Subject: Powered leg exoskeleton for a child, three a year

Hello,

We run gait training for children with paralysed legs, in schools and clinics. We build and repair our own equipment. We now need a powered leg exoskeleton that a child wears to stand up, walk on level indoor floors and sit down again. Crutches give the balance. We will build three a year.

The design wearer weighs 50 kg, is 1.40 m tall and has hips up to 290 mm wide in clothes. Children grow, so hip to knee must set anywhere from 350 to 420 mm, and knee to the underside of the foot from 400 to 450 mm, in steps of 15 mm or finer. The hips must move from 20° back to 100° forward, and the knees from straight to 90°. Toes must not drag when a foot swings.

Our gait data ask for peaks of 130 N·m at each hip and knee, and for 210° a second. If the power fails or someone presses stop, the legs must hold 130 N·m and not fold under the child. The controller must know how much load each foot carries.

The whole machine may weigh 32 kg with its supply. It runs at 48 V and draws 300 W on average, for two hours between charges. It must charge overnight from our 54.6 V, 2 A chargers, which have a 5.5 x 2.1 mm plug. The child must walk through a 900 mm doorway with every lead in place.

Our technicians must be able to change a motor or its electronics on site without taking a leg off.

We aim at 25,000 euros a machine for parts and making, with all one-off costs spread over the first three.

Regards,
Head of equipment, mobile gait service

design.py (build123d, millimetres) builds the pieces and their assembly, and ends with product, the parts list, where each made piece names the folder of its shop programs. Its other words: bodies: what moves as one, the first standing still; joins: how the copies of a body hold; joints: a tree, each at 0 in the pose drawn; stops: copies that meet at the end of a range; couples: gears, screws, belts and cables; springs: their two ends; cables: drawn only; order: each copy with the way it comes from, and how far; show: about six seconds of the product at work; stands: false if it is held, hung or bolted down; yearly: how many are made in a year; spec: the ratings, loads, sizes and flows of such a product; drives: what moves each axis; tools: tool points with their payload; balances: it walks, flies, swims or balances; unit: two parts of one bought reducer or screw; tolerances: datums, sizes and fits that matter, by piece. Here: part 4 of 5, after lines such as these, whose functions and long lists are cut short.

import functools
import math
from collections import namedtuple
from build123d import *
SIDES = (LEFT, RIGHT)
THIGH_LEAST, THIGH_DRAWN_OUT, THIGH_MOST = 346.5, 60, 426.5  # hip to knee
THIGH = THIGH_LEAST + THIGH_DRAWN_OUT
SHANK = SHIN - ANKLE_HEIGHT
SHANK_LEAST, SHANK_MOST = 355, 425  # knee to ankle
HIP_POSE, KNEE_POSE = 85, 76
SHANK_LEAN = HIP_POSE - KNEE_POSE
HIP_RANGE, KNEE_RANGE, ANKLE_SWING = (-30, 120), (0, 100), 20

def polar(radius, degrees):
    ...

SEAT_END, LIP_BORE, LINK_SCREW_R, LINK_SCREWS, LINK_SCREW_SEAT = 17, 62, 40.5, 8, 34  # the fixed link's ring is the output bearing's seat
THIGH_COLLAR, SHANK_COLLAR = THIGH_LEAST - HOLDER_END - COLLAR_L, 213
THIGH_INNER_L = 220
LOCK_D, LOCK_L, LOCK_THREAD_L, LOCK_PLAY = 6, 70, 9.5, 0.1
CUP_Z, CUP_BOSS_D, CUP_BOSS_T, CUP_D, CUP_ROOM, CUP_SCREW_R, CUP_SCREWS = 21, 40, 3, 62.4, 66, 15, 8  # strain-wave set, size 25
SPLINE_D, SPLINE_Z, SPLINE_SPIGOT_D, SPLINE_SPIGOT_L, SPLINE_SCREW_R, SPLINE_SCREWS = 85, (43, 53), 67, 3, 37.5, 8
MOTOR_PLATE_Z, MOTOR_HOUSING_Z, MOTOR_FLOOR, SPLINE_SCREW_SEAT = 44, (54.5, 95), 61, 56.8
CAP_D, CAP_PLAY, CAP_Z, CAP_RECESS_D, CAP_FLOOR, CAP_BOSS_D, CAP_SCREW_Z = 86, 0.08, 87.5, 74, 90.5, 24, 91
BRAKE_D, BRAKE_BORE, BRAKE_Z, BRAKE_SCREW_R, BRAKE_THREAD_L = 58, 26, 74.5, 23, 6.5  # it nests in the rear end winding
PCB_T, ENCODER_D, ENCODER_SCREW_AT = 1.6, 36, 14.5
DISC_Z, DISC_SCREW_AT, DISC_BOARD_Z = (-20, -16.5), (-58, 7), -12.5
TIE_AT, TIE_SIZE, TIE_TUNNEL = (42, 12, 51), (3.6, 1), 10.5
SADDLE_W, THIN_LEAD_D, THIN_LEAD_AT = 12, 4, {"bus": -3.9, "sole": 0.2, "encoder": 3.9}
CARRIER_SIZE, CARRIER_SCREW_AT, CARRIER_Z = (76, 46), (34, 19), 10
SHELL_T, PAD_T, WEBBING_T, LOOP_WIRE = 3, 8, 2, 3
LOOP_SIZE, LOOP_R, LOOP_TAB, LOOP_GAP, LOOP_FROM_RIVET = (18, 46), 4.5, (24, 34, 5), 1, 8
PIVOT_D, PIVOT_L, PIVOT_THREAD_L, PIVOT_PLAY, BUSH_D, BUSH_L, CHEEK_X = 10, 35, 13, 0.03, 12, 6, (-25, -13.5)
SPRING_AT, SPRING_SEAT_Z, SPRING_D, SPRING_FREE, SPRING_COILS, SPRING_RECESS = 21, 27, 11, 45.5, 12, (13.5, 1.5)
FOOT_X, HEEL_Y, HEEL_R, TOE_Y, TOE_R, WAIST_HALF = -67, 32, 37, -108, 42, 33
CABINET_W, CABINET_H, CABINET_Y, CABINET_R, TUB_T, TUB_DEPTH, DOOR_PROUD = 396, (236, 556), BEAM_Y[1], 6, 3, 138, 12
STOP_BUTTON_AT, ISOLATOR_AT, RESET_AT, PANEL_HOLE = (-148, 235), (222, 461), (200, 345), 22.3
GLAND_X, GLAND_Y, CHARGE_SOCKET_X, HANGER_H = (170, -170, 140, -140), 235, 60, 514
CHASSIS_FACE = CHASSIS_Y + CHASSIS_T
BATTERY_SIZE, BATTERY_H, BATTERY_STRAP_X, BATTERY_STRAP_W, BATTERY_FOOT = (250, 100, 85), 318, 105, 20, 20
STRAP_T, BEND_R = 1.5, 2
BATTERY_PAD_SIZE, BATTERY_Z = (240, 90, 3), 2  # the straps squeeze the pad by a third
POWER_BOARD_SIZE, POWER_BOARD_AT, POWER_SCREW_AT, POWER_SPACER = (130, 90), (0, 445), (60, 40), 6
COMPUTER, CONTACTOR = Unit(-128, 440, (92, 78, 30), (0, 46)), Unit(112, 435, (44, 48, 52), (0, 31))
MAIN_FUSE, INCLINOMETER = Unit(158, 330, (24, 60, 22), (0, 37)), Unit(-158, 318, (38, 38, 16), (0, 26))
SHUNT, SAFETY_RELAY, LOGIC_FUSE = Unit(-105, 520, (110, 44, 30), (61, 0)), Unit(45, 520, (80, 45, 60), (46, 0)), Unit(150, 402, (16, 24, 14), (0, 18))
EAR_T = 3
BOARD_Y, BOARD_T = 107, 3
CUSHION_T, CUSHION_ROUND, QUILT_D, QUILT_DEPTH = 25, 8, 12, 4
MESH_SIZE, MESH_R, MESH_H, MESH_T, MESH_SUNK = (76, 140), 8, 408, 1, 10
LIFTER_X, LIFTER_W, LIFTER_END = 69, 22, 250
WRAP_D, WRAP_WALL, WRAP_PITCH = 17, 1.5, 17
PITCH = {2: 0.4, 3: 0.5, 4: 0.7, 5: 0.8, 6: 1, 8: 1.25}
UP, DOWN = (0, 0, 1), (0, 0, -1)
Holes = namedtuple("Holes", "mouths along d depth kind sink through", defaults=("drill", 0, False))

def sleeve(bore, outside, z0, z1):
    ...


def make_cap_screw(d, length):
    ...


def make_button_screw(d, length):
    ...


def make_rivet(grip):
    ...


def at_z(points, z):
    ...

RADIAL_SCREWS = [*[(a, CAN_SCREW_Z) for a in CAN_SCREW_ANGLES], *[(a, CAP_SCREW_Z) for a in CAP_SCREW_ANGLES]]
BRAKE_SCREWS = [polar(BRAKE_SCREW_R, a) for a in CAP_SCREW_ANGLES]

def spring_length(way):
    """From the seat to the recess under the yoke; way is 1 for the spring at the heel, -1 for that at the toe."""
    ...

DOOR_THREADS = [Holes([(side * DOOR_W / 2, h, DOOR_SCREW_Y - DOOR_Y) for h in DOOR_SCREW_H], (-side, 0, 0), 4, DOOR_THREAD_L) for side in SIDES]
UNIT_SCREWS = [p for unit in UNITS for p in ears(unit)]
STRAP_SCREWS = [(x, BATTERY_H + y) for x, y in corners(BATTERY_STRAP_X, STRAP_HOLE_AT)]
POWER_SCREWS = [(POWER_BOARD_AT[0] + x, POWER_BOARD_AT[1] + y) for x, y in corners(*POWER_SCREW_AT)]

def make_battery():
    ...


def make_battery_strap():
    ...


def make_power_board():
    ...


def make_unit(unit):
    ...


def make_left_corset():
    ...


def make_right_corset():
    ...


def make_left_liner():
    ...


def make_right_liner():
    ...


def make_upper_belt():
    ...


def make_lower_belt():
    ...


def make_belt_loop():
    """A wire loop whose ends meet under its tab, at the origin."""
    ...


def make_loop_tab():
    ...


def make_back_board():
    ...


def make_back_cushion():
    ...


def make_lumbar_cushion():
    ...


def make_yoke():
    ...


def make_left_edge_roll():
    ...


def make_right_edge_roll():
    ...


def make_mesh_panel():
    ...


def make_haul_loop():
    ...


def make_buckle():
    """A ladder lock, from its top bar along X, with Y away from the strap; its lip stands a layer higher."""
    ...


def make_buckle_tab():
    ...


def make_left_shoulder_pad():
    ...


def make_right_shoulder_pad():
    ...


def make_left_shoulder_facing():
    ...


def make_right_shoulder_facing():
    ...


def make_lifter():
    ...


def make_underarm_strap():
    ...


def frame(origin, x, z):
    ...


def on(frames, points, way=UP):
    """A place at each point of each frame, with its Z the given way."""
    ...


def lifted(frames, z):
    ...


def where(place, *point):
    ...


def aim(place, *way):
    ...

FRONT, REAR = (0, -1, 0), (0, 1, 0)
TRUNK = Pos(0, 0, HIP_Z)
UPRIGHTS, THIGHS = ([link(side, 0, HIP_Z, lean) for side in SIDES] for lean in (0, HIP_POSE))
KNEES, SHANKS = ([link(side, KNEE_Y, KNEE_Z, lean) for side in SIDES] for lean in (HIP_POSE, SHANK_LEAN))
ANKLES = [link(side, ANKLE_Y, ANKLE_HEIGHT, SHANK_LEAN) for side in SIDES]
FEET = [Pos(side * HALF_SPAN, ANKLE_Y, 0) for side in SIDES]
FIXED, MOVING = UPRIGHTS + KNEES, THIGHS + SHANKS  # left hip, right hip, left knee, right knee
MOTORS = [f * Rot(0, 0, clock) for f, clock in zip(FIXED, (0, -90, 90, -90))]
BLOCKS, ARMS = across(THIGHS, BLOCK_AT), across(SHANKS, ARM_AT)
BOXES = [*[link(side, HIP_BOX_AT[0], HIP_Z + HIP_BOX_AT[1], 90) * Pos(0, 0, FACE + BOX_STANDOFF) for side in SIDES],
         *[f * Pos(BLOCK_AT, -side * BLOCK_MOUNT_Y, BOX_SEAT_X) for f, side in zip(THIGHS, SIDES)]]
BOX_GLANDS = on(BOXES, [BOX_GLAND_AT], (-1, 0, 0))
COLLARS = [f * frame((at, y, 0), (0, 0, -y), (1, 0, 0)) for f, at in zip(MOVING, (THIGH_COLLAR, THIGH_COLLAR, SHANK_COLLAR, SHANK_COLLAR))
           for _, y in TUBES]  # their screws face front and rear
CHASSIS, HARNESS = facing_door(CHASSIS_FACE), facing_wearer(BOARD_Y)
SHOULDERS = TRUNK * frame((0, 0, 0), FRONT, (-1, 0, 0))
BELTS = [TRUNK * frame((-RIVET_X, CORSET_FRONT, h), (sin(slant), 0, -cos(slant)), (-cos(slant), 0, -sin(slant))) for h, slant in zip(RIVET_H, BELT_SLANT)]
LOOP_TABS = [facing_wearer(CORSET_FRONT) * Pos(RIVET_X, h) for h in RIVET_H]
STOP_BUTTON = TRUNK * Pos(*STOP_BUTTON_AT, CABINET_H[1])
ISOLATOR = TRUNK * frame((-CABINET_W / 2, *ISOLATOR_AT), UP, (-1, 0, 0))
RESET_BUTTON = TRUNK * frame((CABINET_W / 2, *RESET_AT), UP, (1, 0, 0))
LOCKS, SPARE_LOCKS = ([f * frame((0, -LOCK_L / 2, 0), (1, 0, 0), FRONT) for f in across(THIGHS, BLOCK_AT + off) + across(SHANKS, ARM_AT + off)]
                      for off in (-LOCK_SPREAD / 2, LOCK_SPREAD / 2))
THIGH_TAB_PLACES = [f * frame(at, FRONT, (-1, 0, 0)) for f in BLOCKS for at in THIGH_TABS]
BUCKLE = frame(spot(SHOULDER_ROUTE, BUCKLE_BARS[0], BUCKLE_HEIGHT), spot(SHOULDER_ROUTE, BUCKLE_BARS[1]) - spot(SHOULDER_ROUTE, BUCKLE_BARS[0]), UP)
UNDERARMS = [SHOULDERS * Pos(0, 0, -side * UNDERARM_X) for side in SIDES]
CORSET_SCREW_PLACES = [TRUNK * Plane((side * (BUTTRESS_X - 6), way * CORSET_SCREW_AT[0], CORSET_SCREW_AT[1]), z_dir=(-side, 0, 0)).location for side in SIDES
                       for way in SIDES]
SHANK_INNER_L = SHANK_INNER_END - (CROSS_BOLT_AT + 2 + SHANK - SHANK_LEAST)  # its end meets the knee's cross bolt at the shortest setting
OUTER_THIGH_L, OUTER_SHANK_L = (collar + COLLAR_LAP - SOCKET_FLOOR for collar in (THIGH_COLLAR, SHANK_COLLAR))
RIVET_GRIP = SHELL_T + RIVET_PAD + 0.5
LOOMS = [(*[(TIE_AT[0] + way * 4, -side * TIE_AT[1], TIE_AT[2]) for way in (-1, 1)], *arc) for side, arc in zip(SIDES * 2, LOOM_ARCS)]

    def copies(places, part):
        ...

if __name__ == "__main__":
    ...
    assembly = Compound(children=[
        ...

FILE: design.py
        CHASSIS * Pos(0, BATTERY_H, BATTERY_Z) * make_battery(),  # Battery-1
        *copies([CHASSIS * frame((side * BATTERY_STRAP_X, BATTERY_H, 0), (0, 1, 0), (1, 0, 0)) for side in SIDES], make_battery_strap()),  # Battery strap
        *copies(on([CHASSIS], at_z(STRAP_SCREWS, STRAP_T)), make_cap_screw(4, 6)),  # Strap screw
        CHASSIS * Pos(COMPUTER.x, COMPUTER.h) * make_unit(COMPUTER),  # Computer-1
        CHASSIS * Pos(CONTACTOR.x, CONTACTOR.h) * make_unit(CONTACTOR),  # Contactor-1
        CHASSIS * Pos(MAIN_FUSE.x, MAIN_FUSE.h) * make_unit(MAIN_FUSE),  # Main fuse-1
        CHASSIS * Pos(INCLINOMETER.x, INCLINOMETER.h) * make_unit(INCLINOMETER),  # Inclinometer-1
        CHASSIS * Pos(SHUNT.x, SHUNT.h) * make_unit(SHUNT),  # Shunt regulator-1
        CHASSIS * Pos(SAFETY_RELAY.x, SAFETY_RELAY.h) * make_unit(SAFETY_RELAY),  # Safety relay-1
        CHASSIS * Pos(LOGIC_FUSE.x, LOGIC_FUSE.h) * make_unit(LOGIC_FUSE),  # Logic fuse-1
        *copies(on([CHASSIS], at_z(UNIT_SCREWS, EAR_T)), make_cap_screw(4, 8)),  # Unit screw
        CHASSIS * Pos(*POWER_BOARD_AT, POWER_SPACER) * make_power_board(),  # Power board-1
        *copies(on([CHASSIS], at_z(POWER_SCREWS, 0)), sleeve(3.2, 6, 0, POWER_SPACER)),  # Power board spacer
        *copies(on([CHASSIS], at_z(POWER_SCREWS, POWER_SPACER + PCB_T)), make_cap_screw(3, 12)),  # Power board screw
        TRUNK * make_left_corset(),  # Left corset-1
        TRUNK * make_right_corset(),  # Right corset-1
        *copies(CORSET_SCREW_PLACES, make_button_screw(5, 16)),  # Corset screw
        TRUNK * make_left_liner(),  # Left liner-1
        TRUNK * make_right_liner(),  # Right liner-1
        BELTS[0] * make_upper_belt(),  # Upper belt-1
        BELTS[1] * make_lower_belt(),  # Lower belt-1
        *copies(on(BELTS, [(0, WEBBING_T, 0)], (0, 1, 0)), sleeve(4.3, 12, 0, 1)),  # Belt washer
        *copies(on(BELTS, [(0, WEBBING_T + 1, 0)], (0, 1, 0)), make_rivet(RIVET_GRIP + WEBBING_T + 1)),  # Belt rivet
        *copies(LOOP_TABS + THIGH_TAB_PLACES, make_loop_tab()),  # Loop tab
        *copies([f * Pos(-LOOP_FROM_RIVET, 0, LOOP_WIRE / 2) for f in LOOP_TABS + THIGH_TAB_PLACES], make_belt_loop()),  # Belt loop
        *copies(lifted(LOOP_TABS, LOOP_TAB[2]), make_rivet(RIVET_GRIP + LOOP_TAB[2])),  # Tab rivet
        HARNESS * Pos(0, 0, -BOARD_T) * make_back_board(),  # Back board-1
        HARNESS * make_back_cushion(),  # Back cushion-1
        HARNESS * make_lumbar_cushion(),  # Lumbar cushion-1
        HARNESS * make_yoke(),  # Yoke-1
        HARNESS * make_left_edge_roll(),  # Left edge roll-1
        HARNESS * make_right_edge_roll(),  # Right edge roll-1
        HARNESS * Pos(0, MESH_H, CUSHION_T - MESH_SUNK) * make_mesh_panel(),  # Mesh panel-1
        HARNESS * Pos(0, 0, CUSHION_T) * make_haul_loop(),  # Haul loop-1
        SHOULDERS * make_left_shoulder_pad(),  # Left shoulder pad-1
        SHOULDERS * make_right_shoulder_pad(),  # Right shoulder pad-1
        SHOULDERS * make_left_shoulder_facing(),  # Left shoulder facing-1
        SHOULDERS * make_right_shoulder_facing(),  # Right shoulder facing-1
        *copies(UNDERARMS, make_buckle_tab()),  # Buckle tab
        *copies([f * BUCKLE for f in UNDERARMS], make_buckle()),  # Buckle
        *copies([SHOULDERS * Pos(0, 0, -side * LIFTER_X) for side in SIDES], make_lifter()),  # Lifter
        *copies(UNDERARMS, make_underarm_strap()),  # Underarm strap
    ])


# ================================================================ the product
def made(name, material, finish, folder=None, **more):
    return {name: {"folder": folder or name.lower().replace(" ", "_"), "material": material, "finish": finish, **more}}


def bought(name, what, finish=None, material=None, grams=None, **more):
    return {name: {"bought": what, **{k: v for k, v in (("finish", finish), ("material", material), ("grams", grams)) if v}, **more}}


def female_threads(table):
    return [{"male": False, "d": h.d, "pitch": PITCH[h.d], "from": list(at), "to": list(Vector(at) + Vector(h.along) * h.depth)} for h in table for at in h.mouths]


def standard(table):
    return {name: {"bought": size} for name, size in table.items()}


ALU, HARD_ALU, SHEET_ALU = "aluminium 6061-T6", "aluminium 7075-T6", "aluminium 5052-H32"
BLUE, YELLOW, WHITE, CREAM, BLACK = "#2f7be0 plastic", "#f0e21a plastic", "#e9eadf plastic", "#ece7cf plastic", "#1b1b1b plastic"
SHELL_WHITE, GREY, WEBBING = "#f1e8ea plastic", "#c4c2bc plastic", "#161616 fabric"
MOTOR = "frameless brushless servo motor 85 x 8, 48 V, 1.2 Nm continuous, 3.9 Nm peak, 400 W, with a thermistor in its winding"
BRAKE = "spring-applied holding brake 58 x 13, 1.5 Nm, coil 48 V 7 W"
ENCLOSURE = "moulded ABS enclosure 400 x 320 x 150 with its lid, drilled to order"
CARBON = "#1d1d1f plastic", "carbon fibre"
REDUCER = "strain wave reducer, component set CSG size 25, 100:1, 87 Nm rated, 204 Nm peak"
ROLLER = "crossed roller bearing RB4510UU, 45 x 70 x 10"
STOP_SWITCH, MAIN_SWITCH = "emergency stop switch 22 mm, 40 mm mushroom, 2 NC, 60 V 2 A", "rotary isolator switch 22 mm, 60 V 40 A"
PIECES = {
    **made("Pelvis beam", ALU, "aluminium"),
    **made("Pelvis bracket", ALU, "aluminium"),
    **made("Post", ALU, "aluminium"),
    **made("Left hip upright", HARD_ALU, "aluminium"),
    **made("Right hip upright", HARD_ALU, "aluminium"),
    **made("Left knee link", HARD_ALU, "aluminium"),
    **made("Right knee link", HARD_ALU, "aluminium"),
    **made("Output link", HARD_ALU, "aluminium"),
    **made("Left shank link", HARD_ALU, "aluminium"),
    **made("Right shank link", HARD_ALU, "aluminium"),
    **made("Ankle yoke", HARD_ALU, "aluminium"),
    **made("Ankle clevis", HARD_ALU, "aluminium"),
    **made("Motor plate", ALU, "aluminium"),
    **made("Gear housing", ALU, "aluminium"),
    **made("Motor housing", ALU, "aluminium"),
    **made("Rear cover", ALU, "aluminium"),
    **made("Output hub", HARD_ALU, "aluminium"),
    **made("Rotor shaft", "stainless steel 303", "stainless steel"),  # not magnetic, so the encoder's magnet keeps its field
    **made("Collar", HARD_ALU, "aluminium"),
    **made("Encoder board", "FR4", "green"),
    **made("Carrier board", "FR4", "green"),
    **made("Power board", "FR4", "green"),
    **made("Inboard disc", "PETG", BLUE),
    **made("Blue drum cover", "PETG", BLUE, "drum_cover"),
    **made("White drum cover", "PETG", WHITE, "drum_cover"),
    **made("Yellow drum cover", "PETG", YELLOW, "drum_cover"),
    **made("Drum cap", "PETG", WHITE),
    **made("Drum ring", "PETG", WHITE),
    **made("Cream thigh block", "PETG", CREAM, "thigh_block"),
    **made("Blue thigh block", "PETG", BLUE, "thigh_block"),
    **made("Black calf arm", "PETG", BLACK, "calf_arm"),
    **made("Blue calf arm", "PETG", BLUE, "calf_arm"),
    **made("Black calf shell", "PETG", BLACK, "calf_shell"),
    **made("Blue calf shell", "PETG", BLUE, "calf_shell"),
    **made("Thigh shell", "PA12", SHELL_WHITE),
    **made("Thigh liner", "foam", WEBBING, inside="#1a2a94 fabric"),
    **made("Thigh strap", "fabric", WEBBING),
    **made("Calf cuff", "foam", WEBBING),
    **made("Calf strap", "fabric", WEBBING),
    **made("Driver box", "PETG", BLUE),
    **made("Blue lid", "PETG", BLUE, "box_lid"),
    **made("Red lid", "PETG", "#d3261e plastic", "box_lid"),
    **made("Green lid", "PETG", "#12796a plastic", "box_lid"),
    **made("Ankle clamp", "PETG", YELLOW),
    **made("Left ankle block", HARD_ALU, "aluminium"),
    **made("Right ankle block", HARD_ALU, "aluminium"),
    **made("Ankle cheek", "PETG", BLUE),
    **made("Edge bar", "PETG", BLUE),
    **made("Heel spring", "spring steel", "steel"),
    **made("Toe spring", "spring steel", "steel"),
    **made("Foot plate", HARD_ALU, "aluminium"),
    **made("Black midsole", "ABS", BLACK, "midsole"),
    **made("White midsole", "ABS", WHITE, "midsole"),
    **made("Sole", "plywood", "#d9a552 paint"),
    **made("Foot strap", "fabric", WEBBING),
    **made("Rail spacer", ALU, "aluminium"),
    **made("Hanger", ALU, "aluminium"),
    **made("End strut", "steel DC01", "black paint"),
    **made("Corner pad", "PETG", BLACK),
    **made("Pillar", ALU, "aluminium"),
    **made("Chassis", SHEET_ALU, "aluminium"),
    **made("Battery strap", SHEET_ALU, "aluminium"),
    **made("Battery pad", "foam", "black foam"),
    **made("Left corset", "PA12", SHELL_WHITE),
    **made("Right corset", "PA12", SHELL_WHITE),
    **made("Left liner", "foam", WEBBING, inside="#141c52 fabric"),
    **made("Right liner", "foam", WEBBING, inside="#141c52 fabric"),
    **made("Upper belt", "fabric", WEBBING),
    **made("Lower belt", "fabric", WEBBING),
    **made("Loop tab", "PA12", SHELL_WHITE),
    **made("Belt loop", "stainless steel 304", "stainless steel"),
    **made("Back board", "ABS", BLACK),
    **made("Back cushion", "foam", "#1b1d2a fabric"),
    **made("Lumbar cushion", "foam", "#202020 fabric"),
    **made("Yoke", "foam", "#55535f fabric"),
    **made("Left edge roll", "foam", "#b3ab9f fabric"),
    **made("Right edge roll", "foam", "#b3ab9f fabric"),
    **made("Mesh panel", "fabric", "#0c0c0c fabric"),
    **made("Left shoulder pad", "foam", WEBBING),
    **made("Right shoulder pad", "foam", WEBBING),
    **made("Left shoulder facing", "fabric", "#5d5966 fabric"),
    **made("Right shoulder facing", "fabric", "#5d5966 fabric"),
    **made("Buckle tab", "fabric", WEBBING),
    **made("Haul loop", "fabric", WEBBING),
    **made("Lifter", "fabric", WEBBING),
    **made("Underarm strap", "fabric", WEBBING),
    **bought("Stator", MOTOR, "copper", "steel", 235),
    **bought("Rotor", MOTOR, "steel", "steel", 55),
    **bought("Brake body", BRAKE, "blackened steel", "steel", 170, threads=female_threads([Holes(at_z(BRAKE_SCREWS, CAP_Z), DOWN, 3, BRAKE_THREAD_L)])),
    **bought("Brake disc", BRAKE, "#5b5348 plastic", "bakelite", 10),
    **bought("Circlip", "internal spiral retaining ring 21 x 1, without lugs, for a DIN 472 groove", "blackened steel", "spring steel", 0.8, flexible=True),
    **bought("Circular spline", REDUCER, "steel", "steel", 200),
    **bought("Flexspline", REDUCER, "steel", "steel", 75),
    **bought("Wave generator", REDUCER, "steel", "steel", 145),
    **bought("Roller outer ring", ROLLER, "steel", "steel", 85),
    **bought("Roller inner ring", ROLLER, "steel", "steel", 65),
    **bought("Lip seal", "radial shaft seal 12 x 19 x 3, NBR", "black rubber", "rubber NBR", 1),
    **bought("Wave washer", "wave spring washer 15.5 x 18.8, free height 1.6, for a 19 mm bearing", "steel", "spring steel", 0.2),  # drawn flat
    **bought("Lead bush", "snap-in strain relief bush 12 mm, for two leads of 6 and 2.5", BLACK, "PA6", 0.6),
    **bought("Cable tie", "cable tie 3.6 x 100", BLACK, "PA6", 0.4, flexible=True),
    **bought("Lead tie", "cable tie 3.6 x 100", BLACK, "PA6", 0.3, flexible=True),
    **bought("Length bolt", "shoulder screw ISO 7379 6 x 70, M5", "blackened steel", "steel", 19,
             threads=[{"male": True, "d": 5, "pitch": PITCH[5], "from": [0, 0, -LOCK_L], "to": [0, 0, -LOCK_L - LOCK_THREAD_L]}]),
    **bought("Servo drive", "servo drive module, 12 to 95 V, 15 A continuous, 30 A peak, CANopen, with brake output and thermistor input", "#30343a paint", "aluminium", 35),
    **{k: v for name, size, length, grams in (
        ("Outer thigh", "18 x 15, ground to 17.95", OUTER_THIGH_L, 25), ("Inner thigh", "15 x 11, ground to 14.9", THIGH_INNER_L, 27),
        ("Outer shank", "18 x 15, ground to 17.95", OUTER_SHANK_L, 20), ("Inner shank", "15 x 11, ground to 14.9", SHANK_INNER_L, 34))
       for k, v in bought(f"{name} tube", f"telescoping carbon fibre tube {size}, cut {length:g} long and cross-drilled to order", *CARBON, grams).items()},
    **{k: v for joint, length in zip(("Left hip", "Right hip", "Left knee", "Right knee"), (round(Spline(*loom).length / 5) * 5 for loom in LOOMS))
       for k, v in bought(f"{joint} wrap", f"spiral cable wrap 14 mm, {length} long", BLACK, "HDPE", 10, flexible=True).items()},
    **bought("Ankle bush", "steel-backed PTFE plain bearing bush 10 x 12 x 6", "steel", "steel", 1.5),
    **bought("Thrust washer", "thrust washer 10 x 20 x 1.5", "bronze", "sintered bronze", 2.5),
    **bought("Pivot bolt", "shoulder screw ISO 7379 10 x 35, M8", "steel", "steel", 36,
             threads=[{"male": True, "d": 8, "pitch": PITCH[8], "from": [0, 0, -PIVOT_L], "to": [0, 0, -PIVOT_L - PIVOT_THREAD_L]}]),
    **bought("Sole sensor", "force-sensing washer 15 x 4, 500 N, 5 V", BLACK, "steel", 4),
    **bought("Sole sleeve", "spacer sleeve 3 x 4 x 10", "stainless steel", "stainless steel 304", 0.4),
    **bought("Buckle", "ladder lock buckle for 20 mm webbing", BLACK, "acetal (POM)", 3),
    **bought("Cabinet tub", ENCLOSURE, GREY, "ABS", 1050),
    **bought("Cabinet door", ENCLOSURE, GREY, "ABS", 520, threads=female_threads(DOOR_THREADS)),
    **bought("Rail", "slotted top hat rail EN 60715 35 x 15, 536 long", "zinc steel", "steel", 340),
    **bought("Board spacer", "spacer sleeve 8.2 x 16 x 5", "aluminium", "aluminium", 2),
    **bought("Board sleeve", "spacer sleeve 6.2 x 8 x 8", "zinc steel", "steel", 1.3),
    **bought("Box spacer", "spacer sleeve 4.3 x 10 x 4", "aluminium", "aluminium", 1),
    **bought("Frame washer", "wide washer 6.4 x 24 x 1.6", "zinc steel", "steel", 5),
    **bought("Belt washer", "wide washer 4.3 x 12 x 1", "zinc steel", "steel", 0.8),
    **bought("Strap washer", "wide washer 4.3 x 12 x 1", "zinc steel", "steel", 0.8),
    **bought("Power board spacer", "spacer sleeve 3.2 x 6 x 6", WHITE, "PA6", 0.2),
    **bought("Gland nut", "gland lock nut M16 x 1.5", GREY, "PA6", 2, threads=[{"male": False, "d": 16, "pitch": 1.5, "from": [0, 0, 0], "to": [0, 0, 5]}]),
    **bought("Box gland nut", "gland lock nut M12 x 1.5", GREY, "PA6", 1, threads=[{"male": False, "d": 12, "pitch": 1.5, "from": [0, 0, 0], "to": [0, 0, 4]}]),
    **bought("Stop button bezel", STOP_SWITCH, "chrome", "zinc", 30),
    **bought("Stop button head", STOP_SWITCH, "#e2372b plastic", "PC", 15),
    **bought("Stop button contacts", STOP_SWITCH, BLACK, "PA6", 45),
    **bought("Isolator bezel", MAIN_SWITCH, "chrome", "zinc", 25),
    **bought("Isolator knob", MAIN_SWITCH, "#2a2a2a plastic", "PA6", 10),
    **bought("Isolator contacts", MAIN_SWITCH, BLACK, "PA6", 95),
    **bought("Reset button", "push button 12 mm, 1 NO, 24 V 1 A", BLACK, "PA6", 5,
             threads=[{"male": True, "d": 12, "pitch": 0.75, "from": [0, 0, 0], "to": [0, 0, -10]}]),
    **bought("Reset nut", "panel nut M12 x 0.75", "steel", "steel", 1.5, threads=[{"male": False, "d": 12, "pitch": 0.75, "from": [0, 0, 0], "to": [0, 0, 3]}]),
    **bought("Battery", "lithium-ion battery pack 48 V 16 Ah, 40 A, with protection board, thermistor and fused charge lead", "#1f4fa8 plastic", "ABS", 3800),
    **bought("Computer", "fanless embedded computer 12 V 10 W, with CAN", "#30343a paint", "aluminium", 380),
    **bought("Contactor", "contactor relay 60 V 80 A, coil 12 V 3 W, with mirror contact", BLACK, "PA6", 190),
    **bought("Main fuse", "MIDI fuse 58 V 40 A in its holder", BLACK, "PA6", 45),
    **bought("Logic fuse", "mini blade fuse 58 V 3 A in its holder", BLACK, "PA6", 10),
    **bought("Shunt regulator", "shunt regulator with its brake resistor, on at 57 V, 3 ohm, 1000 W peak, 30 W mean", "aluminium", "aluminium", 220),
    **bought("Safety relay", "safety relay 12 V 2 W, two channels, with reset, watchdog input and 0.3 s delay", "#e8c61a plastic", "PA6", 170),
    **bought("Inclinometer", "inclinometer sensor, two axes, 12 V 0.5 W, CANopen", "#30343a paint", "aluminium", 60),
    **standard({
        "Post screw": "ISO7380 M8x45", "Beam screw": "ISO4762 M8x30", "Tie bolt": "ISO4762 M8x140", "Knuckle bolt": "ISO4762 M8x80", "Pelvis dowel": "ISO2338 8x20",
        "Link screw": "ISO4762 M5x25", "Link dowel": "ISO2338 4x10", "Flexspline screw": "ISO4762 M6x30", "Spline screw": "ISO4762 M4x25",
        "Face O-ring": "ORING 65x1", "O-ring": "ORING 67x1", "Cross pin": "ISO2338 3x20", "Magnet": "MAGNET 6x3",
        "Front outer ring": "BEARING 6801", "Front inner ring": "BEARING 6801", "Rear outer ring": "BEARING 6800", "Rear inner ring": "BEARING 6800",
        "Can screw": "ISO10642 M3x8", "Brake screw": "ISO4762 M3x8", "Encoder screw": "ISO4762 M2x4", "Cover screw": "ISO7380 M3x8",
        "Disc board screw": "ISO4762 M2x10", "Disc board nut": "ISO4032 M2", "Disc dowel": "ISO2338 3x10", "Disc screw": "ISO7380 M3x14",
        "Cross bolt": "ISO4762 M4x70", "Cross nut": "ISO10511 M4", "Collar screw": "ISO4762 M3x12", "Length nut": "ISO7040 M5",
        "Clamp screw": "ISO4762 M4x20", "Clamp nut": "ISO10511 M4", "Shell screw": "ISO10642 M5x45", "Shell nut": "ISO7040 M5", "Calf screw": "ISO4762 M4x16",
        "Insert": "INSERT M4x6", "Lid insert": "INSERT M3x4", "Box screw": "ISO4762 M3x35", "Carrier screw": "TAPPING 2.9x6.5", "Box gland": "GLAND M12",
        "Hip box screw": "ISO4762 M4x30", "Knee box screw": "ISO4762 M4x35", "Pivot washer": "ISO7089 M8", "Pivot nut": "ISO7040 M8",
        "Clevis screw": "ISO4762 M5x16", "Cheek screw": "ISO4762 M4x16", "Ankle screw": "ISO4762 M4x20", "Ankle nut": "ISO10511 M4", "Sole screw": "TAPPING 2.9x19",
        "Strut screw": "ISO7380 M5x10", "Strut nut": "ISO7040 M5", "Hanger bolt": "ISO4762 M6x70", "Hanger nut": "ISO7040 M6",
        "Frame stud": "ROD M6x60", "Chassis nut": "ISO7040 M6", "Board screw": "ISO7380 M6x20", "Door screw": "ISO7380 M4x10",
        "Charge socket": "JACK 5.5x2.1", "Socket nut": "ISO4035 M8x1", "Gland": "GLAND M16",
        "Strap screw": "ISO4762 M4x6", "Unit screw": "ISO4762 M4x8", "Power board screw": "ISO4762 M3x12", "Corset screw": "ISO7380 M5x16",
        "Belt rivet": "RIVET 4x8.5", "Tab rivet": "RIVET 4x10.5", "Strap rivet": "RIVET 4x6", "Thigh tab rivet": "RIVET 4x8"}),
}

HANDS = ("left", "right")
AXES = [f"{hand} {joint}" for joint in ("hip", "knee") for hand in HANDS]
FIXED_LINKS = ("Left hip upright-1", "Right hip upright-1", "Left knee link-1", "Right knee link-1")
OUTPUT_LINKS = ("Output link-1", "Output link-2", "Left shank link-1", "Right shank link-1")
COVERS = ("Blue drum cover-1", "White drum cover-1", "Yellow drum cover-1", "Drum cap-1")
LIDS = ("Blue lid-1", "Red lid-1", "Red lid-2", "Green lid-1")
WRAPS = [f"{axis.capitalize()} wrap-1" for axis in AXES]
LINKS = [f"{hand} {limb}" for limb in ("thigh", "shank") for hand in HANDS]
THIGH_BLOCKS, CALF_ARMS, CALF_SHELLS = ("Cream thigh block-1", "Blue thigh block-1"), ("Black calf arm-1", "Blue calf arm-1"), ("Black calf shell-1", "Blue calf shell-1")
ANKLE_BLOCKS, MIDSOLES = ("Left ankle block-1", "Right ankle block-1"), ("Black midsole-1", "White midsole-1")


def one(name, k=0):
    return f"{name}-{k + 1}"


def some(name, count, k=0, skip=0):
    """The k-th set of so many copies."""
    return [one(name, skip + k * count + i) for i in range(count)]


def each(k, *names):
    return [one(name, k) for name in names]


def sets(k, *table):
    return [c for name, count in table for c in some(name, count, k)]


def fixed_side(j):
    return [FIXED_LINKS[j], COVERS[j], *["Drum ring-1"] * (j == 3), one("Encoder board", j + 4),
            *each(j, "Gear housing", "Roller outer ring", "O-ring", "Circular spline", "Motor plate", "Motor housing", "Lip seal", "Front outer ring", "Circlip",
                  "Stator", "Brake body", "Face O-ring", "Rear outer ring", "Wave washer", "Rear cover", "Lead bush", "Encoder board", "Inboard disc"),
            *sets(j, ("Link screw", LINK_SCREWS), ("Link dowel", 2), ("Spline screw", SPLINE_SCREWS), ("Can screw", len(RADIAL_SCREWS)), ("Brake screw", 3),
                  ("Cover screw", 3), ("Encoder screw", 2), ("Disc board screw", 2), ("Disc board nut", 2), ("Disc dowel", 2), ("Disc screw", 2))]


def length_nuts(j):
    return [one("Length nut", j), one("Length nut", j + 4)]


def moving_side(j):
    return [OUTPUT_LINKS[j], *each(j, "Roller inner ring", "Output hub", "Flexspline", "Cross bolt", "Cross nut"), *length_nuts(j), one("Magnet", j + 4),
            *sets(j, ("Flexspline screw", CUP_SCREWS), ("Collar", 2), ("Collar screw", 2)), *outer_tubes(j)]


def outer_tubes(j):
    return some(f"Outer {('thigh', 'shank')[j // 2]} tube", 2, j % 2)


def inner_tubes(j):
    return some(f"Inner {('thigh', 'shank')[j // 2]} tube", 2, j % 2)


def box_parts(j):
    return [LIDS[j], WRAPS[j], *each(j, "Driver box", "Box gland", "Box gland nut", "Carrier board", "Servo drive", "Cable tie", "Lead tie"),
            *some("Box screw", 4, j), *some("Lid insert", 4, j), *some("Carrier screw", 4, j), *some("Insert", 2, j)]


BODIES = {"trunk": ["Pelvis beam-1"]}
for k, hand in enumerate(HANDS):
    BODIES |= {
        f"{hand} thigh": [*moving_side(k), *box_parts(k + 2), THIGH_BLOCKS[k], *each(k, "Thigh shell", "Thigh liner"),
                          *sets(k, ("Clamp screw", 2), ("Clamp nut", 2), ("Shell screw", 3), ("Shell nut", 3), ("Knee box screw", 2), ("Thigh strap", 2),
                                ("Strap washer", 4), ("Strap rivet", 4), ("Thigh tab rivet", 2)), *sets(k + 1, ("Loop tab", 2), ("Belt loop", 2))],
        f"{hand} lower thigh": [*fixed_side(k + 2), *inner_tubes(k), *each(k + 4, "Cross bolt", "Cross nut")],
        f"{hand} shank": [*moving_side(k + 2), CALF_ARMS[k], CALF_SHELLS[k], *each(k, "Calf cuff", "Calf strap"), *each(k + 4, "Clamp screw", "Clamp nut"),
                          *some("Calf screw", 2, k), *some("Insert", 2, k + 4)],
        f"{hand} lower shank": [*inner_tubes(k + 2), *each(k, "Ankle clamp", "Ankle yoke"), *some("Ankle bush", 2, k), *each(k + 6, "Cross bolt", "Cross nut")],
        f"{hand} foot": [ANKLE_BLOCKS[k], MIDSOLES[k], *each(k, "Pivot bolt", "Thrust washer", "Pivot washer", "Pivot nut", "Heel spring", "Toe spring",
                                                             "Ankle clevis", "Ankle cheek", "Foot plate", "Sole", "Edge bar", "Foot strap"),
                         *sets(k, ("Clevis screw", 2), ("Cheek screw", 3), ("Ankle screw", 2), ("Ankle nut", 2), ("Sole sensor", 6), ("Sole sleeve", 6), ("Sole screw", 6))]}
BODIES |= {f"{axis} rotor": each(j, "Rotor shaft", "Rotor", "Wave generator", "Cross pin", "Front inner ring", "Rear inner ring", "Brake disc", "Magnet")
           for j, axis in enumerate(AXES)}
BODIES |= {f"{limb} bolt": [one("Length bolt", j)] for j, limb in enumerate(LINKS)}
CARRIERS = ("trunk", "trunk", "left lower thigh", "right lower thigh")

# Every screw in a tapped metal hole is set with medium thread locker, which also seals the flexspline's screws.
# The encoders' magnets are magnetised across their diameter. Tubes are bonded while they are pushed into each other and bolted, so they cure in line.
JOINS = [["Drum ring-1", "Gear housing-4", "glue"], ["Battery pad-1", "Chassis-1", "glue"]]
for j in range(4):
    JOINS += [*[[one(a, j), one(b, j), how] for a, b, how in (
        ("Stator", "Motor housing", "glue"), ("Rotor", "Rotor shaft", "glue"), ("Magnet", "Rotor shaft", "glue"), ("Lip seal", "Motor plate", "press"),
        ("Front outer ring", "Motor plate", "press"), ("Circlip", "Motor plate", "snap"), ("Lead bush", "Rear cover", "press"),
        ("Front inner ring", "Rotor shaft", "press"), ("Rear inner ring", "Rotor shaft", "press"), ("Cross pin", "Rotor shaft", "press"),
        ("Servo drive", "Carrier board", "solder"))],
        [one("Magnet", j + 4), OUTPUT_LINKS[j], "glue"], *[[nut, (*THIGH_BLOCKS, *CALF_ARMS)[j], "glue"] for nut in length_nuts(j)],
        *[[c, LIDS[j], "press"] for c in some("Insert", 2, j) + some("Lid insert", 4, j)],
        [one("Cable tie", j), WRAPS[j], "tie"], *[[tie, one("Driver box", j), "tie"] for tie in each(j, "Cable tie", "Lead tie")],
        *[[tube, OUTPUT_LINKS[j], "glue"] for tube in outer_tubes(j)],
        *[[collar, tube, "clamp"] for collar, tube in zip(some("Collar", 2, j), outer_tubes(j))],
        *[[tube, (*FIXED_LINKS[2:], *some("Ankle yoke", 2))[j], "glue"] for tube in inner_tubes(j)],
        [one("Corner pad", j), one("Rail", j % 2), "glue"]]

for k, hand in enumerate(("Left", "Right")):
    JOINS += [[THIGH_BLOCKS[k], outer_tubes(k)[1 - k], "clamp"], [CALF_ARMS[k], outer_tubes(k + 2)[k], "clamp"],
              [one("Thigh liner", k), one("Thigh shell", k), "glue"], [one("Calf cuff", k), CALF_SHELLS[k], "glue"],
              [f"{hand} liner-1", f"{hand} corset-1", "glue"],
              # Calf and foot straps pass right round arm and plate and shut on themselves by hook and loop; the glue only keeps them there while they are open
              [one("Calf strap", k), CALF_ARMS[k], "glue"], [one("Foot strap", k), one("Foot plate", k), "glue"],
              *[[c, CALF_SHELLS[k], "press"] for c in some("Insert", 2, k + 4)],
              *[[c, one("Ankle yoke", k), "press"] for c in some("Ankle bush", 2, k)], [one("Sole", k), MIDSOLES[k], "glue"],
              [one("Ankle cheek", k), ANKLE_BLOCKS[k], "glue"],
              # A shoulder strap's pull runs from rivet to rivet through lifter, facing, tab, buckle and underarm strap; its foam only pads
              [f"{hand} edge roll-1", "Back board-1", "glue"], [f"{hand} shoulder pad-1", "Back cushion-1", "glue"],
              [f"{hand} shoulder facing-1", f"{hand} shoulder pad-1", "glue"], [one("Buckle", k), one("Buckle tab", k), "sew"],
              *[[c, f"{hand} shoulder facing-1", "sew"] for c in each(k, "Lifter", "Buckle tab")]]
JOINS += [*[[c, "Back board-1", "glue"] for c in ("Back cushion-1", "Lumbar cushion-1", "Yoke-1")],
          *[[c, "Back cushion-1", "glue"] for c in ("Mesh panel-1", "Haul loop-1")],
          *[[belt, "Right corset-1", "glue"] for belt in ("Upper belt-1", "Lower belt-1")]]  # bonded round the rivet, which alone would tear out of webbing

# Flexion and toes-up count positive; each range is reckoned from the sitting pose.
# A link's length is set in steps: its collars hold it while its bolt is out, and the bolt carries the load of walking.
BOLT_OUT = 360 * LOCK_L / PITCH[5] + 360 * 12
JOINTS = [{"name": f"{limb} bolt", "type": "screw", "on": limb, "moves": f"{limb} bolt", "at": where(f), "axis": aim(f, *UP), "pitch": PITCH[5],
           "range": [0, BOLT_OUT], "comes_out": True} for limb, f in zip(LINKS, LOCKS)]
STOPS, SPRINGS = [], []
for k, hand in enumerate(HANDS):
    JOINTS += [
        {"name": f"{hand} hip", "type": "hinge", "on": "trunk", "moves": f"{hand} thigh", "at": where(THIGHS[k]), "axis": [-1, 0, 0],
         "range": [a - HIP_POSE for a in HIP_RANGE]},
        {"name": f"{hand} thigh length", "type": "slide", "on": f"{hand} thigh", "moves": f"{hand} lower thigh", "at": where(THIGHS[k], THIGH_COLLAR, 0, 0),
         "axis": aim(THIGHS[k], 1, 0, 0),
         "range": [THIGH_LEAST - THIGH, THIGH_MOST - THIGH], "after": {f"{hand} thigh bolt": BOLT_OUT},
         "holds_by": [some("Collar", 2, k)[0], inner_tubes(k)[0]], "comes_out": True},
        {"name": f"{hand} knee", "type": "hinge", "on": f"{hand} lower thigh", "moves": f"{hand} shank", "at": where(SHANKS[k]), "axis": [1, 0, 0],
         "range": [a - KNEE_POSE for a in KNEE_RANGE]},
        {"name": f"{hand} shank length", "type": "slide", "on": f"{hand} shank", "moves": f"{hand} lower shank", "at": where(SHANKS[k], SHANK_COLLAR, 0, 0),
         "axis": aim(SHANKS[k], 1, 0, 0),
         "range": [SHANK_LEAST - SHANK, SHANK_MOST - SHANK], "after": {f"{hand} shank bolt": BOLT_OUT},
         "holds_by": [some("Collar", 2, k + 2)[0], inner_tubes(k + 2)[0]], "comes_out": True},
        {"name": f"{hand} ankle", "type": "hinge", "on": f"{hand} lower shank", "moves": f"{hand} foot", "at": where(ANKLES[k]), "axis": [-1, 0, 0],
         "range": [SHANK_LEAN - ANKLE_SWING, SHANK_LEAN + ANKLE_SWING]}]
    STOPS += [{"joint": f"{hand} thigh length", "at": THIGH_LEAST - THIGH, "between": [some("Collar", 2, k)[0], FIXED_LINKS[k + 2]]},
              {"joint": f"{hand} shank length", "at": SHANK_LEAST - SHANK, "between": [inner_tubes(k + 2)[0], one("Cross bolt", k + 2)]},
              *[{"joint": f"{hand} ankle", "at": SHANK_LEAN + way * ANKLE_SWING, "between": [one("Ankle yoke", k), ANKLE_BLOCKS[k]]} for way in SIDES]]
    SPRINGS += [{"copy": one(name, k), "from": [f"{hand} foot", where(FEET[k], 0, way * SPRING_AT, SPRING_SEAT_Z)],
                 "to": [f"{hand} lower shank", where(FEET[k], 0, way * SPRING_AT, SPRING_SEAT_Z + spring_length(way))]}
                for name, way in (("Heel spring", 1), ("Toe spring", -1))]
JOINTS += [{"name": f"{axis} rotor", "type": "hinge", "on": CARRIERS[j], "moves": f"{axis} rotor", "at": where(FIXED[j], 0, 0, MOTOR_FLOOR),
            "axis": [(-1, 1)[j // 2], 0, 0]} for j, axis in enumerate(AXES)]


def put(copies, place=None, way=UP, travel=60):
    return {"put": [copies] if isinstance(copies, str) else copies, **({"from": aim(place, *way), "travel": travel} if place else {})}


def wound(copy):
    # Straps, foam and wrap are bent into place by hand
    return {"put": [copy], "in_place": "wound"}


def group(name, steps, place=None, way=UP, travel=60):
    return [{"group": name, "steps": steps}, put("@" + name, place, way, travel)]


def actuator_steps(j):
    """It comes apart from outboard, layer by layer, with its link left on the robot."""
    f = FIXED[j]
    rotor = [put(one("Rotor shaft", j)), put(one("Rotor", j), f, DOWN), put(each(j, "Brake body", "Brake disc"), f),
             put(each(j, "Rear outer ring", "Rear inner ring"), f), put(one("Magnet", j), f)]
    motor = [put(one("Motor plate", j)), put(one("Face O-ring", j), f, DOWN), put(each(j, "Front outer ring", "Front inner ring"), f), put(one("Circlip", j), f),
             *group(f"rotor {j + 1}", rotor, f), put(one("Lip seal", j), f, DOWN), put(one("Wave generator", j), f, DOWN), put(one("Cross pin", j), f, REAR)]
    can = [put(one("Motor housing", j)), put(one("Stator", j), f)]
    rear = [put(one("Rear cover", j)), put(one("Lead bush", j), f)]
    guard = [put(one("Inboard disc", j)), put(one("Encoder board", j + 4), f), put(some("Disc board screw", 2, j), f, DOWN), put(some("Disc board nut", 2, j), f)]
    radial = [put(c, MOTORS[j], (*polar(1, a), 0), 20) for c, (a, _) in zip(some("Can screw", len(RADIAL_SCREWS), j), RADIAL_SCREWS)]
    return [put(FIXED_LINKS[j]), put(each(j, "Roller outer ring", "Roller inner ring"), f), put(one("Output hub", j), f), put(some("Link dowel", 2, j), f),
            put(one("Gear housing", j), f), put(some("Link screw", LINK_SCREWS, j), f), put(OUTPUT_LINKS[j], f, DOWN), put(one("Flexspline", j), f),
            put(some("Flexspline screw", CUP_SCREWS, j), f, UP, 80), put(one("O-ring", j), f), put(one("Circular spline", j), f),
            *group(f"motor {j + 1}", motor, f), put(some("Spline screw", SPLINE_SCREWS, j), f, UP, 80), *group(f"can {j + 1}", can, f), put(one("Wave washer", j), f),
            *group(f"rear cover {j + 1}", rear, f), *radial, put(some("Brake screw", 3, j), f),
            put(one("Encoder board", j), f), put(some("Encoder screw", 2, j), f), *[put("Drum ring-1", f, UP, 100)] * (j == 3), put(COVERS[j], f, UP, 100),
            put(some("Cover screw", 3, j), f), put(one("Magnet", j + 4), f, DOWN), put(some("Disc dowel", 2, j), f, DOWN),
            *group(f"disc {j + 1}", guard, f, DOWN), put(some("Disc screw", 2, j), f, DOWN)]


def box_steps(j):
    f = BOXES[j]
    case = [put(one("Driver box", j)), put(one("Box gland", j), BOX_GLANDS[j]), put(one("Box gland nut", j), BOX_GLANDS[j], DOWN, 8)]
    drive = [put(one("Carrier board", j)), put(one("Servo drive", j), f)]
    return [put(LIDS[j]), put(some("Insert", 2, j) + some("Lid insert", 4, j), f), *group(f"drive {j + 1}", drive, f), put(some("Carrier screw", 4, j), f),
            *group(f"case {j + 1}", case, f), put(some("Box screw", 4, j), f, UP, 80)]


def bolted(k, place, side):
    return [put(one("Cross bolt", k), place, (0, -side, 0), 80), put(one("Cross nut", k), place, (0, side, 0), 20)]


def collars(j):
    return [put(some("Collar", 2, j), MOVING[j], (1, 0, 0)), *[put(c, COLLARS[2 * j + i], REAR, 25) for i, c in enumerate(some("Collar screw", 2, j))]]


def leg_steps(k):
    side, thigh, shank, foot, down_limb = SIDES[k], THIGHS[k], SHANKS[k], FEET[k], (1, 0, 0)
    outboard, inboard = (side, 0, 0), (-side, 0, 0)
    foot_steps = [put(one("Foot plate", k)), put(one("Ankle clevis", k), foot), put(sets(k, ("Clevis screw", 2), ("Cheek screw", 3)), foot, DOWN),
                  put(ANKLE_BLOCKS[k], foot), put(one("Ankle cheek", k), foot), put(some("Ankle screw", 2, k), foot), put(some("Ankle nut", 2, k), foot, DOWN), wound(one("Foot strap", k)),
                  put(some("Sole sensor", 6, k), foot, DOWN), put([MIDSOLES[k], one("Edge bar", k)], foot, DOWN), put(some("Sole sleeve", 6, k), foot),
                  put(some("Sole screw", 6, k), foot), put(one("Sole", k), foot, DOWN), put(each(k, "Heel spring", "Toe spring"), foot)]
    lower = [put(one("Ankle yoke", k)), *[put(c, shank, (0, 0, way)) for c, way in zip(some("Ankle bush", 2, k), SIDES)],
             put(one("Ankle clamp", k), shank, (-1, 0, 0)), put(inner_tubes(k + 2), shank, (-1, 0, 0)), *bolted(k + 6, shank, side),
             *group(f"foot {k + 1}", foot_steps, foot, DOWN), put(one("Thrust washer", k), foot, UP), put(one("Pivot bolt", k), foot, inboard),
             put(one("Pivot washer", k), foot, outboard), put(one("Pivot nut", k), foot, outboard)]
    shell = [put(one("Thigh shell", k)), put(some("Belt loop", 2, k + 1), foot, inboard), put(some("Loop tab", 2, k + 1), foot, inboard),
             put(some("Thigh tab rivet", 2, k), foot, inboard), *[wound(c) for c in some("Thigh strap", 2, k)],
             put(some("Strap washer", 4, k), foot, outboard), put(some("Strap rivet", 4, k), foot, outboard)]
    calf = [put(CALF_SHELLS[k]), put(some("Insert", 2, k + 4), ARMS[k], REAR), put(CALF_ARMS[k], ARMS[k], REAR), put(some("Calf screw", 2, k), ARMS[k], REAR),
            put(length_nuts(k + 2), foot, inboard, 20), put(one("Clamp nut", k + 4), foot, inboard, 12), put(one("Clamp screw", k + 4), foot, outboard)]
    knee = [*actuator_steps(k + 2), put(inner_tubes(k), thigh, (-1, 0, 0)), *bolted(k + 4, thigh, side), put(outer_tubes(k + 2), shank, down_limb),
            *bolted(k + 2, shank, side),
            *group(f"calf {k + 1}", calf, shank, down_limb, 120), *collars(k + 2), *group(f"lower leg {k + 1}", lower, shank, down_limb, 180),
            put(one("Length bolt", k + 2), LOCKS[k + 2], UP, 100), wound(one("Calf cuff", k)), wound(one("Calf strap", k))]
    return [*actuator_steps(k), put(outer_tubes(k), thigh, down_limb), *bolted(k, thigh, side), put(THIGH_BLOCKS[k], thigh, down_limb, 120),
            put([*some("Clamp nut", 2, k), *length_nuts(k)], foot, inboard), put(some("Clamp screw", 2, k) + some("Shell nut", 3, k), foot, outboard), *collars(k),
            *group(f"knee {k + 1}", knee, thigh, down_limb, 180), put(one("Length bolt", k), LOCKS[k], UP, 100),
            *group(f"box {k + 3}", box_steps(k + 2), foot, outboard), put(some("Knee box screw", 2, k), foot, inboard),
            *group(f"thigh shell {k + 1}", shell, foot, inboard), put(some("Shell screw", 3, k), foot, inboard), wound(one("Thigh liner", k))]


def trunk_steps():
    def ahead(copies, travel=60):
        return put(copies, TRUNK, FRONT, travel)

    def behind(copies, travel=60):
        return put(copies, TRUNK, REAR, travel)

    def switch(name, knob, place):
        return group(name, [put(f"{name} bezel-1"), put(f"{name} {knob}-1", place)], place) + [put(f"{name} contacts-1", place, DOWN, 17)]

    fittings = [put(some("Gland", 4), TRUNK, DOWN), put(some("Gland nut", 4), TRUNK, UP, 20), *switch("Stop button", "head", STOP_BUTTON),
                *switch("Isolator", "knob", ISOLATOR), put("Charge socket-1", TRUNK, DOWN), put("Socket nut-1", TRUNK, UP, 14),
                put("Reset button-1", RESET_BUTTON), put("Reset nut-1", RESET_BUTTON, DOWN, 20)]
    chassis = [put("Chassis-1"), behind("Battery pad-1"), behind("Battery-1"), behind(some("Battery strap", 2), 100), behind(some("Strap screw", 4)),
               behind(each(0, "Computer", "Contactor", "Main fuse", "Inclinometer", "Shunt regulator", "Safety relay", "Logic fuse")),
               behind(some("Unit screw", len(UNIT_SCREWS))), behind(some("Power board spacer", 4)), behind("Power board-1"), behind(some("Power board screw", 4))]
    rails = [put(some("Rail", 2)), behind(some("End strut", 2)), ahead(some("Strut screw", 4)), behind(some("Strut nut", 4)),
             *[put(some("Corner pad", 2, k), TRUNK, (side, 0, 0)) for k, side in enumerate(SIDES)]]
    left = [put("Left corset-1"), ahead(some("Belt loop", 2)), ahead(some("Loop tab", 2)), ahead(some("Tab rivet", 2))]
    right = [put("Right corset-1"), *[ahead(c) for k, belt in ((1, "Lower belt-1"), (0, "Upper belt-1")) for c in (belt, *each(k, "Belt washer", "Belt rivet"))]]
    steps = [put("Pelvis beam-1"), ahead(some("Post", 2)), ahead(some("Post screw", 4)),
             ahead([one("Pelvis dowel", n) for n in (0, 1, 4, 5)]), ahead(some("Pelvis bracket", 2)), behind(some("Beam screw", 2)),
             ahead([one("Pelvis dowel", n) for n in (2, 3, 6, 7)])]
    for k, side in enumerate(SIDES):
        steps += [put(some("Hip box screw", 2, k), TRUNK, (-side, 0, 0)), put(some("Box spacer", 2, k), TRUNK, (side, 0, 0)),
                  *group(f"box {k + 1}", box_steps(k), TRUNK, (side, 0, 0)),
                  *group(f"leg {k + 1}", leg_steps(k), TRUNK, FRONT, 200), ahead(one("Knuckle bolt", k), 90), behind(one("Tie bolt", k), 150)]
    for k, (side, corset) in enumerate(zip(SIDES, (left, right))):
        steps += [*group(f"corset {k + 1}", corset, TRUNK, UP, 600), put(some("Corset screw", 2, k), TRUNK, (-side, 0, 0), 25)]
    straps = [step for k, side in enumerate(SIDES) for step in (
        put(one("Buckle", k), TRUNK, FRONT), *map(wound, each(k, "Buckle tab", "Lifter", "Underarm strap")),
        put([one("Strap washer", k + 8), one("Strap washer", k + 10)], TRUNK, (side, 0, 0), 20), ahead([one("Strap rivet", k + 8), one("Strap rivet", k + 10)], 20))]
    return [*steps, put("Back board-1", TRUNK, UP, 500), put(some("Board spacer", 2), TRUNK, UP), ahead(some("Board sleeve", 4)), ahead(some("Frame washer", 5)),
            ahead([*some("Board screw", 4), "Hanger bolt-1"], 100), behind(some("Frame stud", 4)), behind([*some("Rail spacer", 4), "Hanger-1"], 90),
            *group("rails", rails, TRUNK, REAR), behind("Cabinet tub-1"), behind([*some("Pillar", 4), "Frame washer-6"], 160), behind("Hanger nut-1", 160),
            *group("chassis", chassis, TRUNK, REAR, 160), behind(some("Chassis nut", 4), 160), *fittings, behind("Cabinet door-1"),
            *[put(some("Door screw", 2, k), TRUNK, (side, 0, 0)) for k, side in enumerate(SIDES)],
            ahead(["Left edge roll-1", "Right edge roll-1"], 40), ahead("Yoke-1", 40), *straps, ahead(["Back cushion-1", "Lumbar cushion-1"], CUSHION_T + 1),
            ahead("Mesh panel-1"), ahead("Haul loop-1"), wound("Left liner-1"), wound("Right liner-1"),
            *[wound(f"{hand} shoulder {layer}-1") for hand in ("Left", "Right") for layer in ("pad", "facing")],
            *map(wound, WRAPS), *[{"put": [tie], "in_place": "tied"} for tie in some("Cable tie", 4) + some("Lead tie", 4)]]


def lead(d, colour, *points):
    """Each point is (body, place, point, direction), in the place's own coordinates; without a direction the lead runs on from neighbour to neighbour."""
    spots = [Vector(where(p[1], *p[2])) for p in points]
    ways = [Vector(aim(p[1], *p[3])) if len(p) > 3 else (spots[min(i + 1, len(spots) - 1)] - s).normalized() + (s - spots[max(i - 1, 0)]).normalized() if 0 < i < len(spots) - 1
            else spots[1] - s if not i else s - spots[-2] for i, (p, s) in enumerate(zip(points, spots))]
    return {"d": d, "finish": f"{colour} rubber", "through": [[p[0], list(s), list(w.normalized())] for p, s, w in zip(points, spots, ways)]}


def run(body, place, *points):
    return [(body, place, *(p if isinstance(p[0], tuple) else (p,))) for p in points]


# Rails:    48 V drive, from the pack (16 Ah, 40 A) through main fuse, isolator and contactor to the power board; four branches, each fused at 15 A.
#           48 V logic, from behind the isolator through a 3 A fuse to the power board, whose converter makes 12 V, 2 A for computer, inclinometer,
#           safety relay and contactor coil.
#           54.6 V, 2 A from a charger, through the socket under the cabinet to the pack's own protection board.
#           5 V, from each servo drive for its two encoders; the knee drives also feed the sole sensors.
# Motors:   each on the servo drive in its own box (15 A, 30 A peak), through a black loom; the winding's thermistor makes the drive fold its current back.
#           What they send back goes to the pack or, above 57 V, to the shunt regulator, which hangs on the drives' side of the contactor.
# Brakes:   each coil (48 V, 0.15 A) on a transistor of its carrier board, by a thin lead in the loom that also serves the thermistor. The drive lets its
#           brake shut on any fault, under 40 V, or without the computer's heartbeat; so does a cut lead or a blown fuse. 1.5 N m hold 150 N m at the joint.
# Encoders: each has a lead of six cores (5 V, ground, four for SPI) to the carrier board: the motor's in the loom, that under the blue disc on its own.
# Sensors:  the six force washers of each sole, by a grey lead to four analogue inputs of the knee's board (the heel's pair and the edge bar's share one
#           each); the inclinometer on the CAN bus.
# Stop:     the red button's two contacts and the computer's watchdog pulse hold the safety relay in. When one fails it tells the computer, which stops the
#           drives and shuts the brakes, and 0.3 s later drops the contactor, which cuts all four drives and brake coils. It watches the contactor's
#           mirror contact, and comes on again only by the black reset button.
# Bus:      CAN from the computer through the power board to each hip box in its supply lead, and on to the knee's box by a white lead.
# Bonding:  a green lead ties the left knee board's ground to the thigh's metal. There are no fans: the drums' ends and the cabinet's door have vents.
X, NX = (1, 0, 0), (-1, 0, 0)
BOARD_TOP, CARRIER_TOP = POWER_SPACER + PCB_T, CARRIER_Z + PCB_T
POWER_PLUGS = {"drive": (52, -8), "logic": (54, 20), "coil": (26, 36), "safety": (6, 36), "computer": (-22, 36), "inclinometer": (-46, 36)}
BRANCH_PLUGS = ((-42, -32), (30, -32), (-18, -32), (6, -32))
BUS_PLUGS = [(x + 10, y - 8) for x, y in BRANCH_PLUGS[:len(SIDES)]]
CARRIER_PLUGS = {"supply": (-29, 0), "motor": (18.5, 0), "motor encoder": (28, 6), "joint encoder": (28, -6), "sole": (35, 0), "bus in": (-24, 19),
                 "bus out": (22, 19), "brake": (21, -19)}
ENCODER_PLUG_AT, XT60_PITCH = 5, 7.2


def plug(at, way, pole=0):
    return (POWER_BOARD_AT[0] + at[0], POWER_BOARD_AT[1] + at[1] + pole, BOARD_TOP), way


def tied(name, side, way):
    return (TIE_AT[0], side * (TIE_AT[1] + THIN_LEAD_AT[name]), TIE_AT[2] + (WRAP_D - THIN_LEAD_D) / 2), way


def in_cabinet(d, colour, *points):
    return lead(d, colour, *run("trunk", CHASSIS, *points))


def top_of(unit, x=0, h=0, way=UP):
    return (unit.x + x, unit.h + h, unit.size[2]), way


ISOLATOR_BACK, RESET_BACK = CABINET_W / 2 - TUB_T - 42, (20 - CABINET_W / 2, RESET_AT[1], RESET_AT[0] - CHASSIS_FACE)
CABLES = [
    in_cabinet(3.5, "black", ((-CHARGE_SOCKET_X, CABINET_H[0] + 13, GLAND_Y - CHASSIS_FACE), REAR),
               ((-CHARGE_SOCKET_X, BATTERY_H - BATTERY_SIZE[1] / 2, GLAND_Y - CHASSIS_FACE), REAR)),
    in_cabinet(5, "red", ((125, 300, 55), X), ((158, 312, 22), DOWN)),
    in_cabinet(5, "red", ((158, 348, 22), UP), (162, 385, 48), ((170, 439, 42), REAR)),
    in_cabinet(5, "red", ((ISOLATOR_BACK, 472, 55), NX), (128, 468, 84), ((120, 440, 52), DOWN)),
    in_cabinet(5, "red", ((102, 445, 52), UP), (76, 444, 78), plug(POWER_PLUGS["drive"], DOWN, XT60_PITCH / 2)),
    in_cabinet(5, "black", ((52, 368, 55), REAR), (52, 412, 52), plug(POWER_PLUGS["drive"], DOWN, -XT60_PITCH / 2)),
    in_cabinet(3.5, "red", ((102, 452, 52), UP), (70, 470, 92), (-20, 490, 80), top_of(SHUNT, 40, -8, DOWN)),
    in_cabinet(3.5, "black", ((40, 368, 70), REAR), (10, 430, 84), (-50, 496, 70), top_of(SHUNT, 28, -8, DOWN)),
    in_cabinet(5, "red", ((ISOLATOR_BACK, 448, 32), NX), (143, 428, 36), top_of(LOGIC_FUSE, 0, 6, DOWN)),
    in_cabinet(2, "red", top_of(LOGIC_FUSE, 0, -6), (132, 398, 58), (80, 440, 62), plug(POWER_PLUGS["logic"], DOWN)),
    in_cabinet(3, "grey", plug(POWER_PLUGS["coil"], UP), (60, 482, 42), ((90, 452, 30), X)),
    in_cabinet(4, "grey", plug(POWER_PLUGS["safety"], UP), (8, 486, 68), top_of(SAFETY_RELAY, -25, -12, DOWN)),
    in_cabinet(4, "yellow", top_of(SAFETY_RELAY, 30, 10), (100, 529, 72), ((132, 528, 55), X)),
    in_cabinet(3, "yellow", top_of(SAFETY_RELAY, 30, -12), (94, 482, 76), top_of(CONTACTOR, 0, 18, DOWN)),
    in_cabinet(3, "yellow", top_of(SAFETY_RELAY, -30, 10), (-40, 505, 86), top_of(COMPUTER, 20, 30, DOWN)),
    in_cabinet(3, "yellow", top_of(SAFETY_RELAY, -30, 0), (-50, 470, 94), (-135, 385, 56), (-152, 350, 30), (RESET_BACK, NX)),
    in_cabinet(4, "grey", plug(POWER_PLUGS["computer"], UP), (-60, 472, 58), ((-100, 460, 30), DOWN)),
    in_cabinet(4, "grey", plug(POWER_PLUGS["inclinometer"], UP), (-95, 430, 62), (-150, 365, 45), ((-158, 318, 16), DOWN))]
OUTSIDE_RUNS = (
    run("trunk", TRUNK, (204, 240, 150), (270, 224, 112)), run("trunk", TRUNK, (-204, 240, 150), (-270, 224, 112)),
    run("trunk", TRUNK, (185, 195, 172), (264, 180, 158), (342, 165, 120), (380, 150, 62), (368, 130, 0),
        (310, 95, -32)) + run("left thigh", TRUNK, (288, 0, -74), (287, -100, -26)),
    run("trunk", TRUNK, (-175, 185, 168), (-205, 110, 168), (-222, 30, 146)) + run("right thigh", TRUNK, (-280, -50, 66), (-345, -120, 28), (-385, -170, -6),
                                                                                   (-372, -190, -70), (-360, -170, -150), (-312, -100, -120), (-288, -102, -36)))
GAP_Z = DISC_BOARD_Z - 1.5
DISC_RUNS = (
    *[run("trunk", FIXED[k], (-38, side * 32, GAP_Z), (-36, side * 62, -14), (-30, side * 66, 23), (-48, side * 48, 83)) for k, side in enumerate(SIDES)],
    run("left lower thigh", KNEES[0], (-14, 30, GAP_Z)) + run("left shank", SHANKS[0], (44, -16, GAP_Z), (62, -44, -15), (69, -57, 14), (71, -56, 53))
    + run("left lower thigh", KNEES[0], (56, 46, 94), (37, 38, 114)),
    run("right lower thigh", KNEES[1], (-38, 32, GAP_Z), (-58, 48, -6), (-72, 46, 24), (-92, 36, 62)))
# The bus leads have a bight at the hip boxes, for the 440 that they need round the drum at full extension.
BUS_RUNS = (
    run("left thigh", BOXES[2], (62, -2, 74), (44, -18, 92), (-22, -30, 90), (-56, -44, 70), (-68, -46, 16), (-120, -48, 2))
    + run("trunk", TRUNK, (238, -14, 68), (252, 20, 56), (286, 16, 56), (300, 22, 86)),
    run("right thigh", BOXES[3], (65, 8, 71), (52, 38, 65), (10, 44, 48), (-62, 40, 34), (-110, 50, 12))
    + run("trunk", TRUNK, (-238, -14, 68), (-246, 34, 56), (-276, 78, 46), (-314, 66, 56), (-316, 34, 82)))
# The sole leads have a bight behind the calf, for the 700 that they need on a straight leg at its longest setting
SOLE_RUNS = (
    run("left lower thigh", KNEES[0], (-38, 62, 90)) + run("left shank", SHANKS[0], (68, 44, 118), (112, 43, 130), (171, 47, 112), (216, 56, 48), (232, 120, 8),
                                                           (236, 178, -40), (244, 138, -84))
    + run("left foot", FEET[0], (FOOT_X - 28, 108, 82), (FOOT_X - 16, 100, 34)),
    run("right lower thigh", KNEES[1], (-36, -68, 62)) + run("right shank", SHANKS[1], (92, -56, 30), (166, -84, 16), (210, -140, -16), (224, -176, -60),
                                                             (228, -130, -82), (230, -84, -40), (256, -60, 0))
    + run("right foot", FEET[1], (8, 80, 66), (36, 96, 30)))
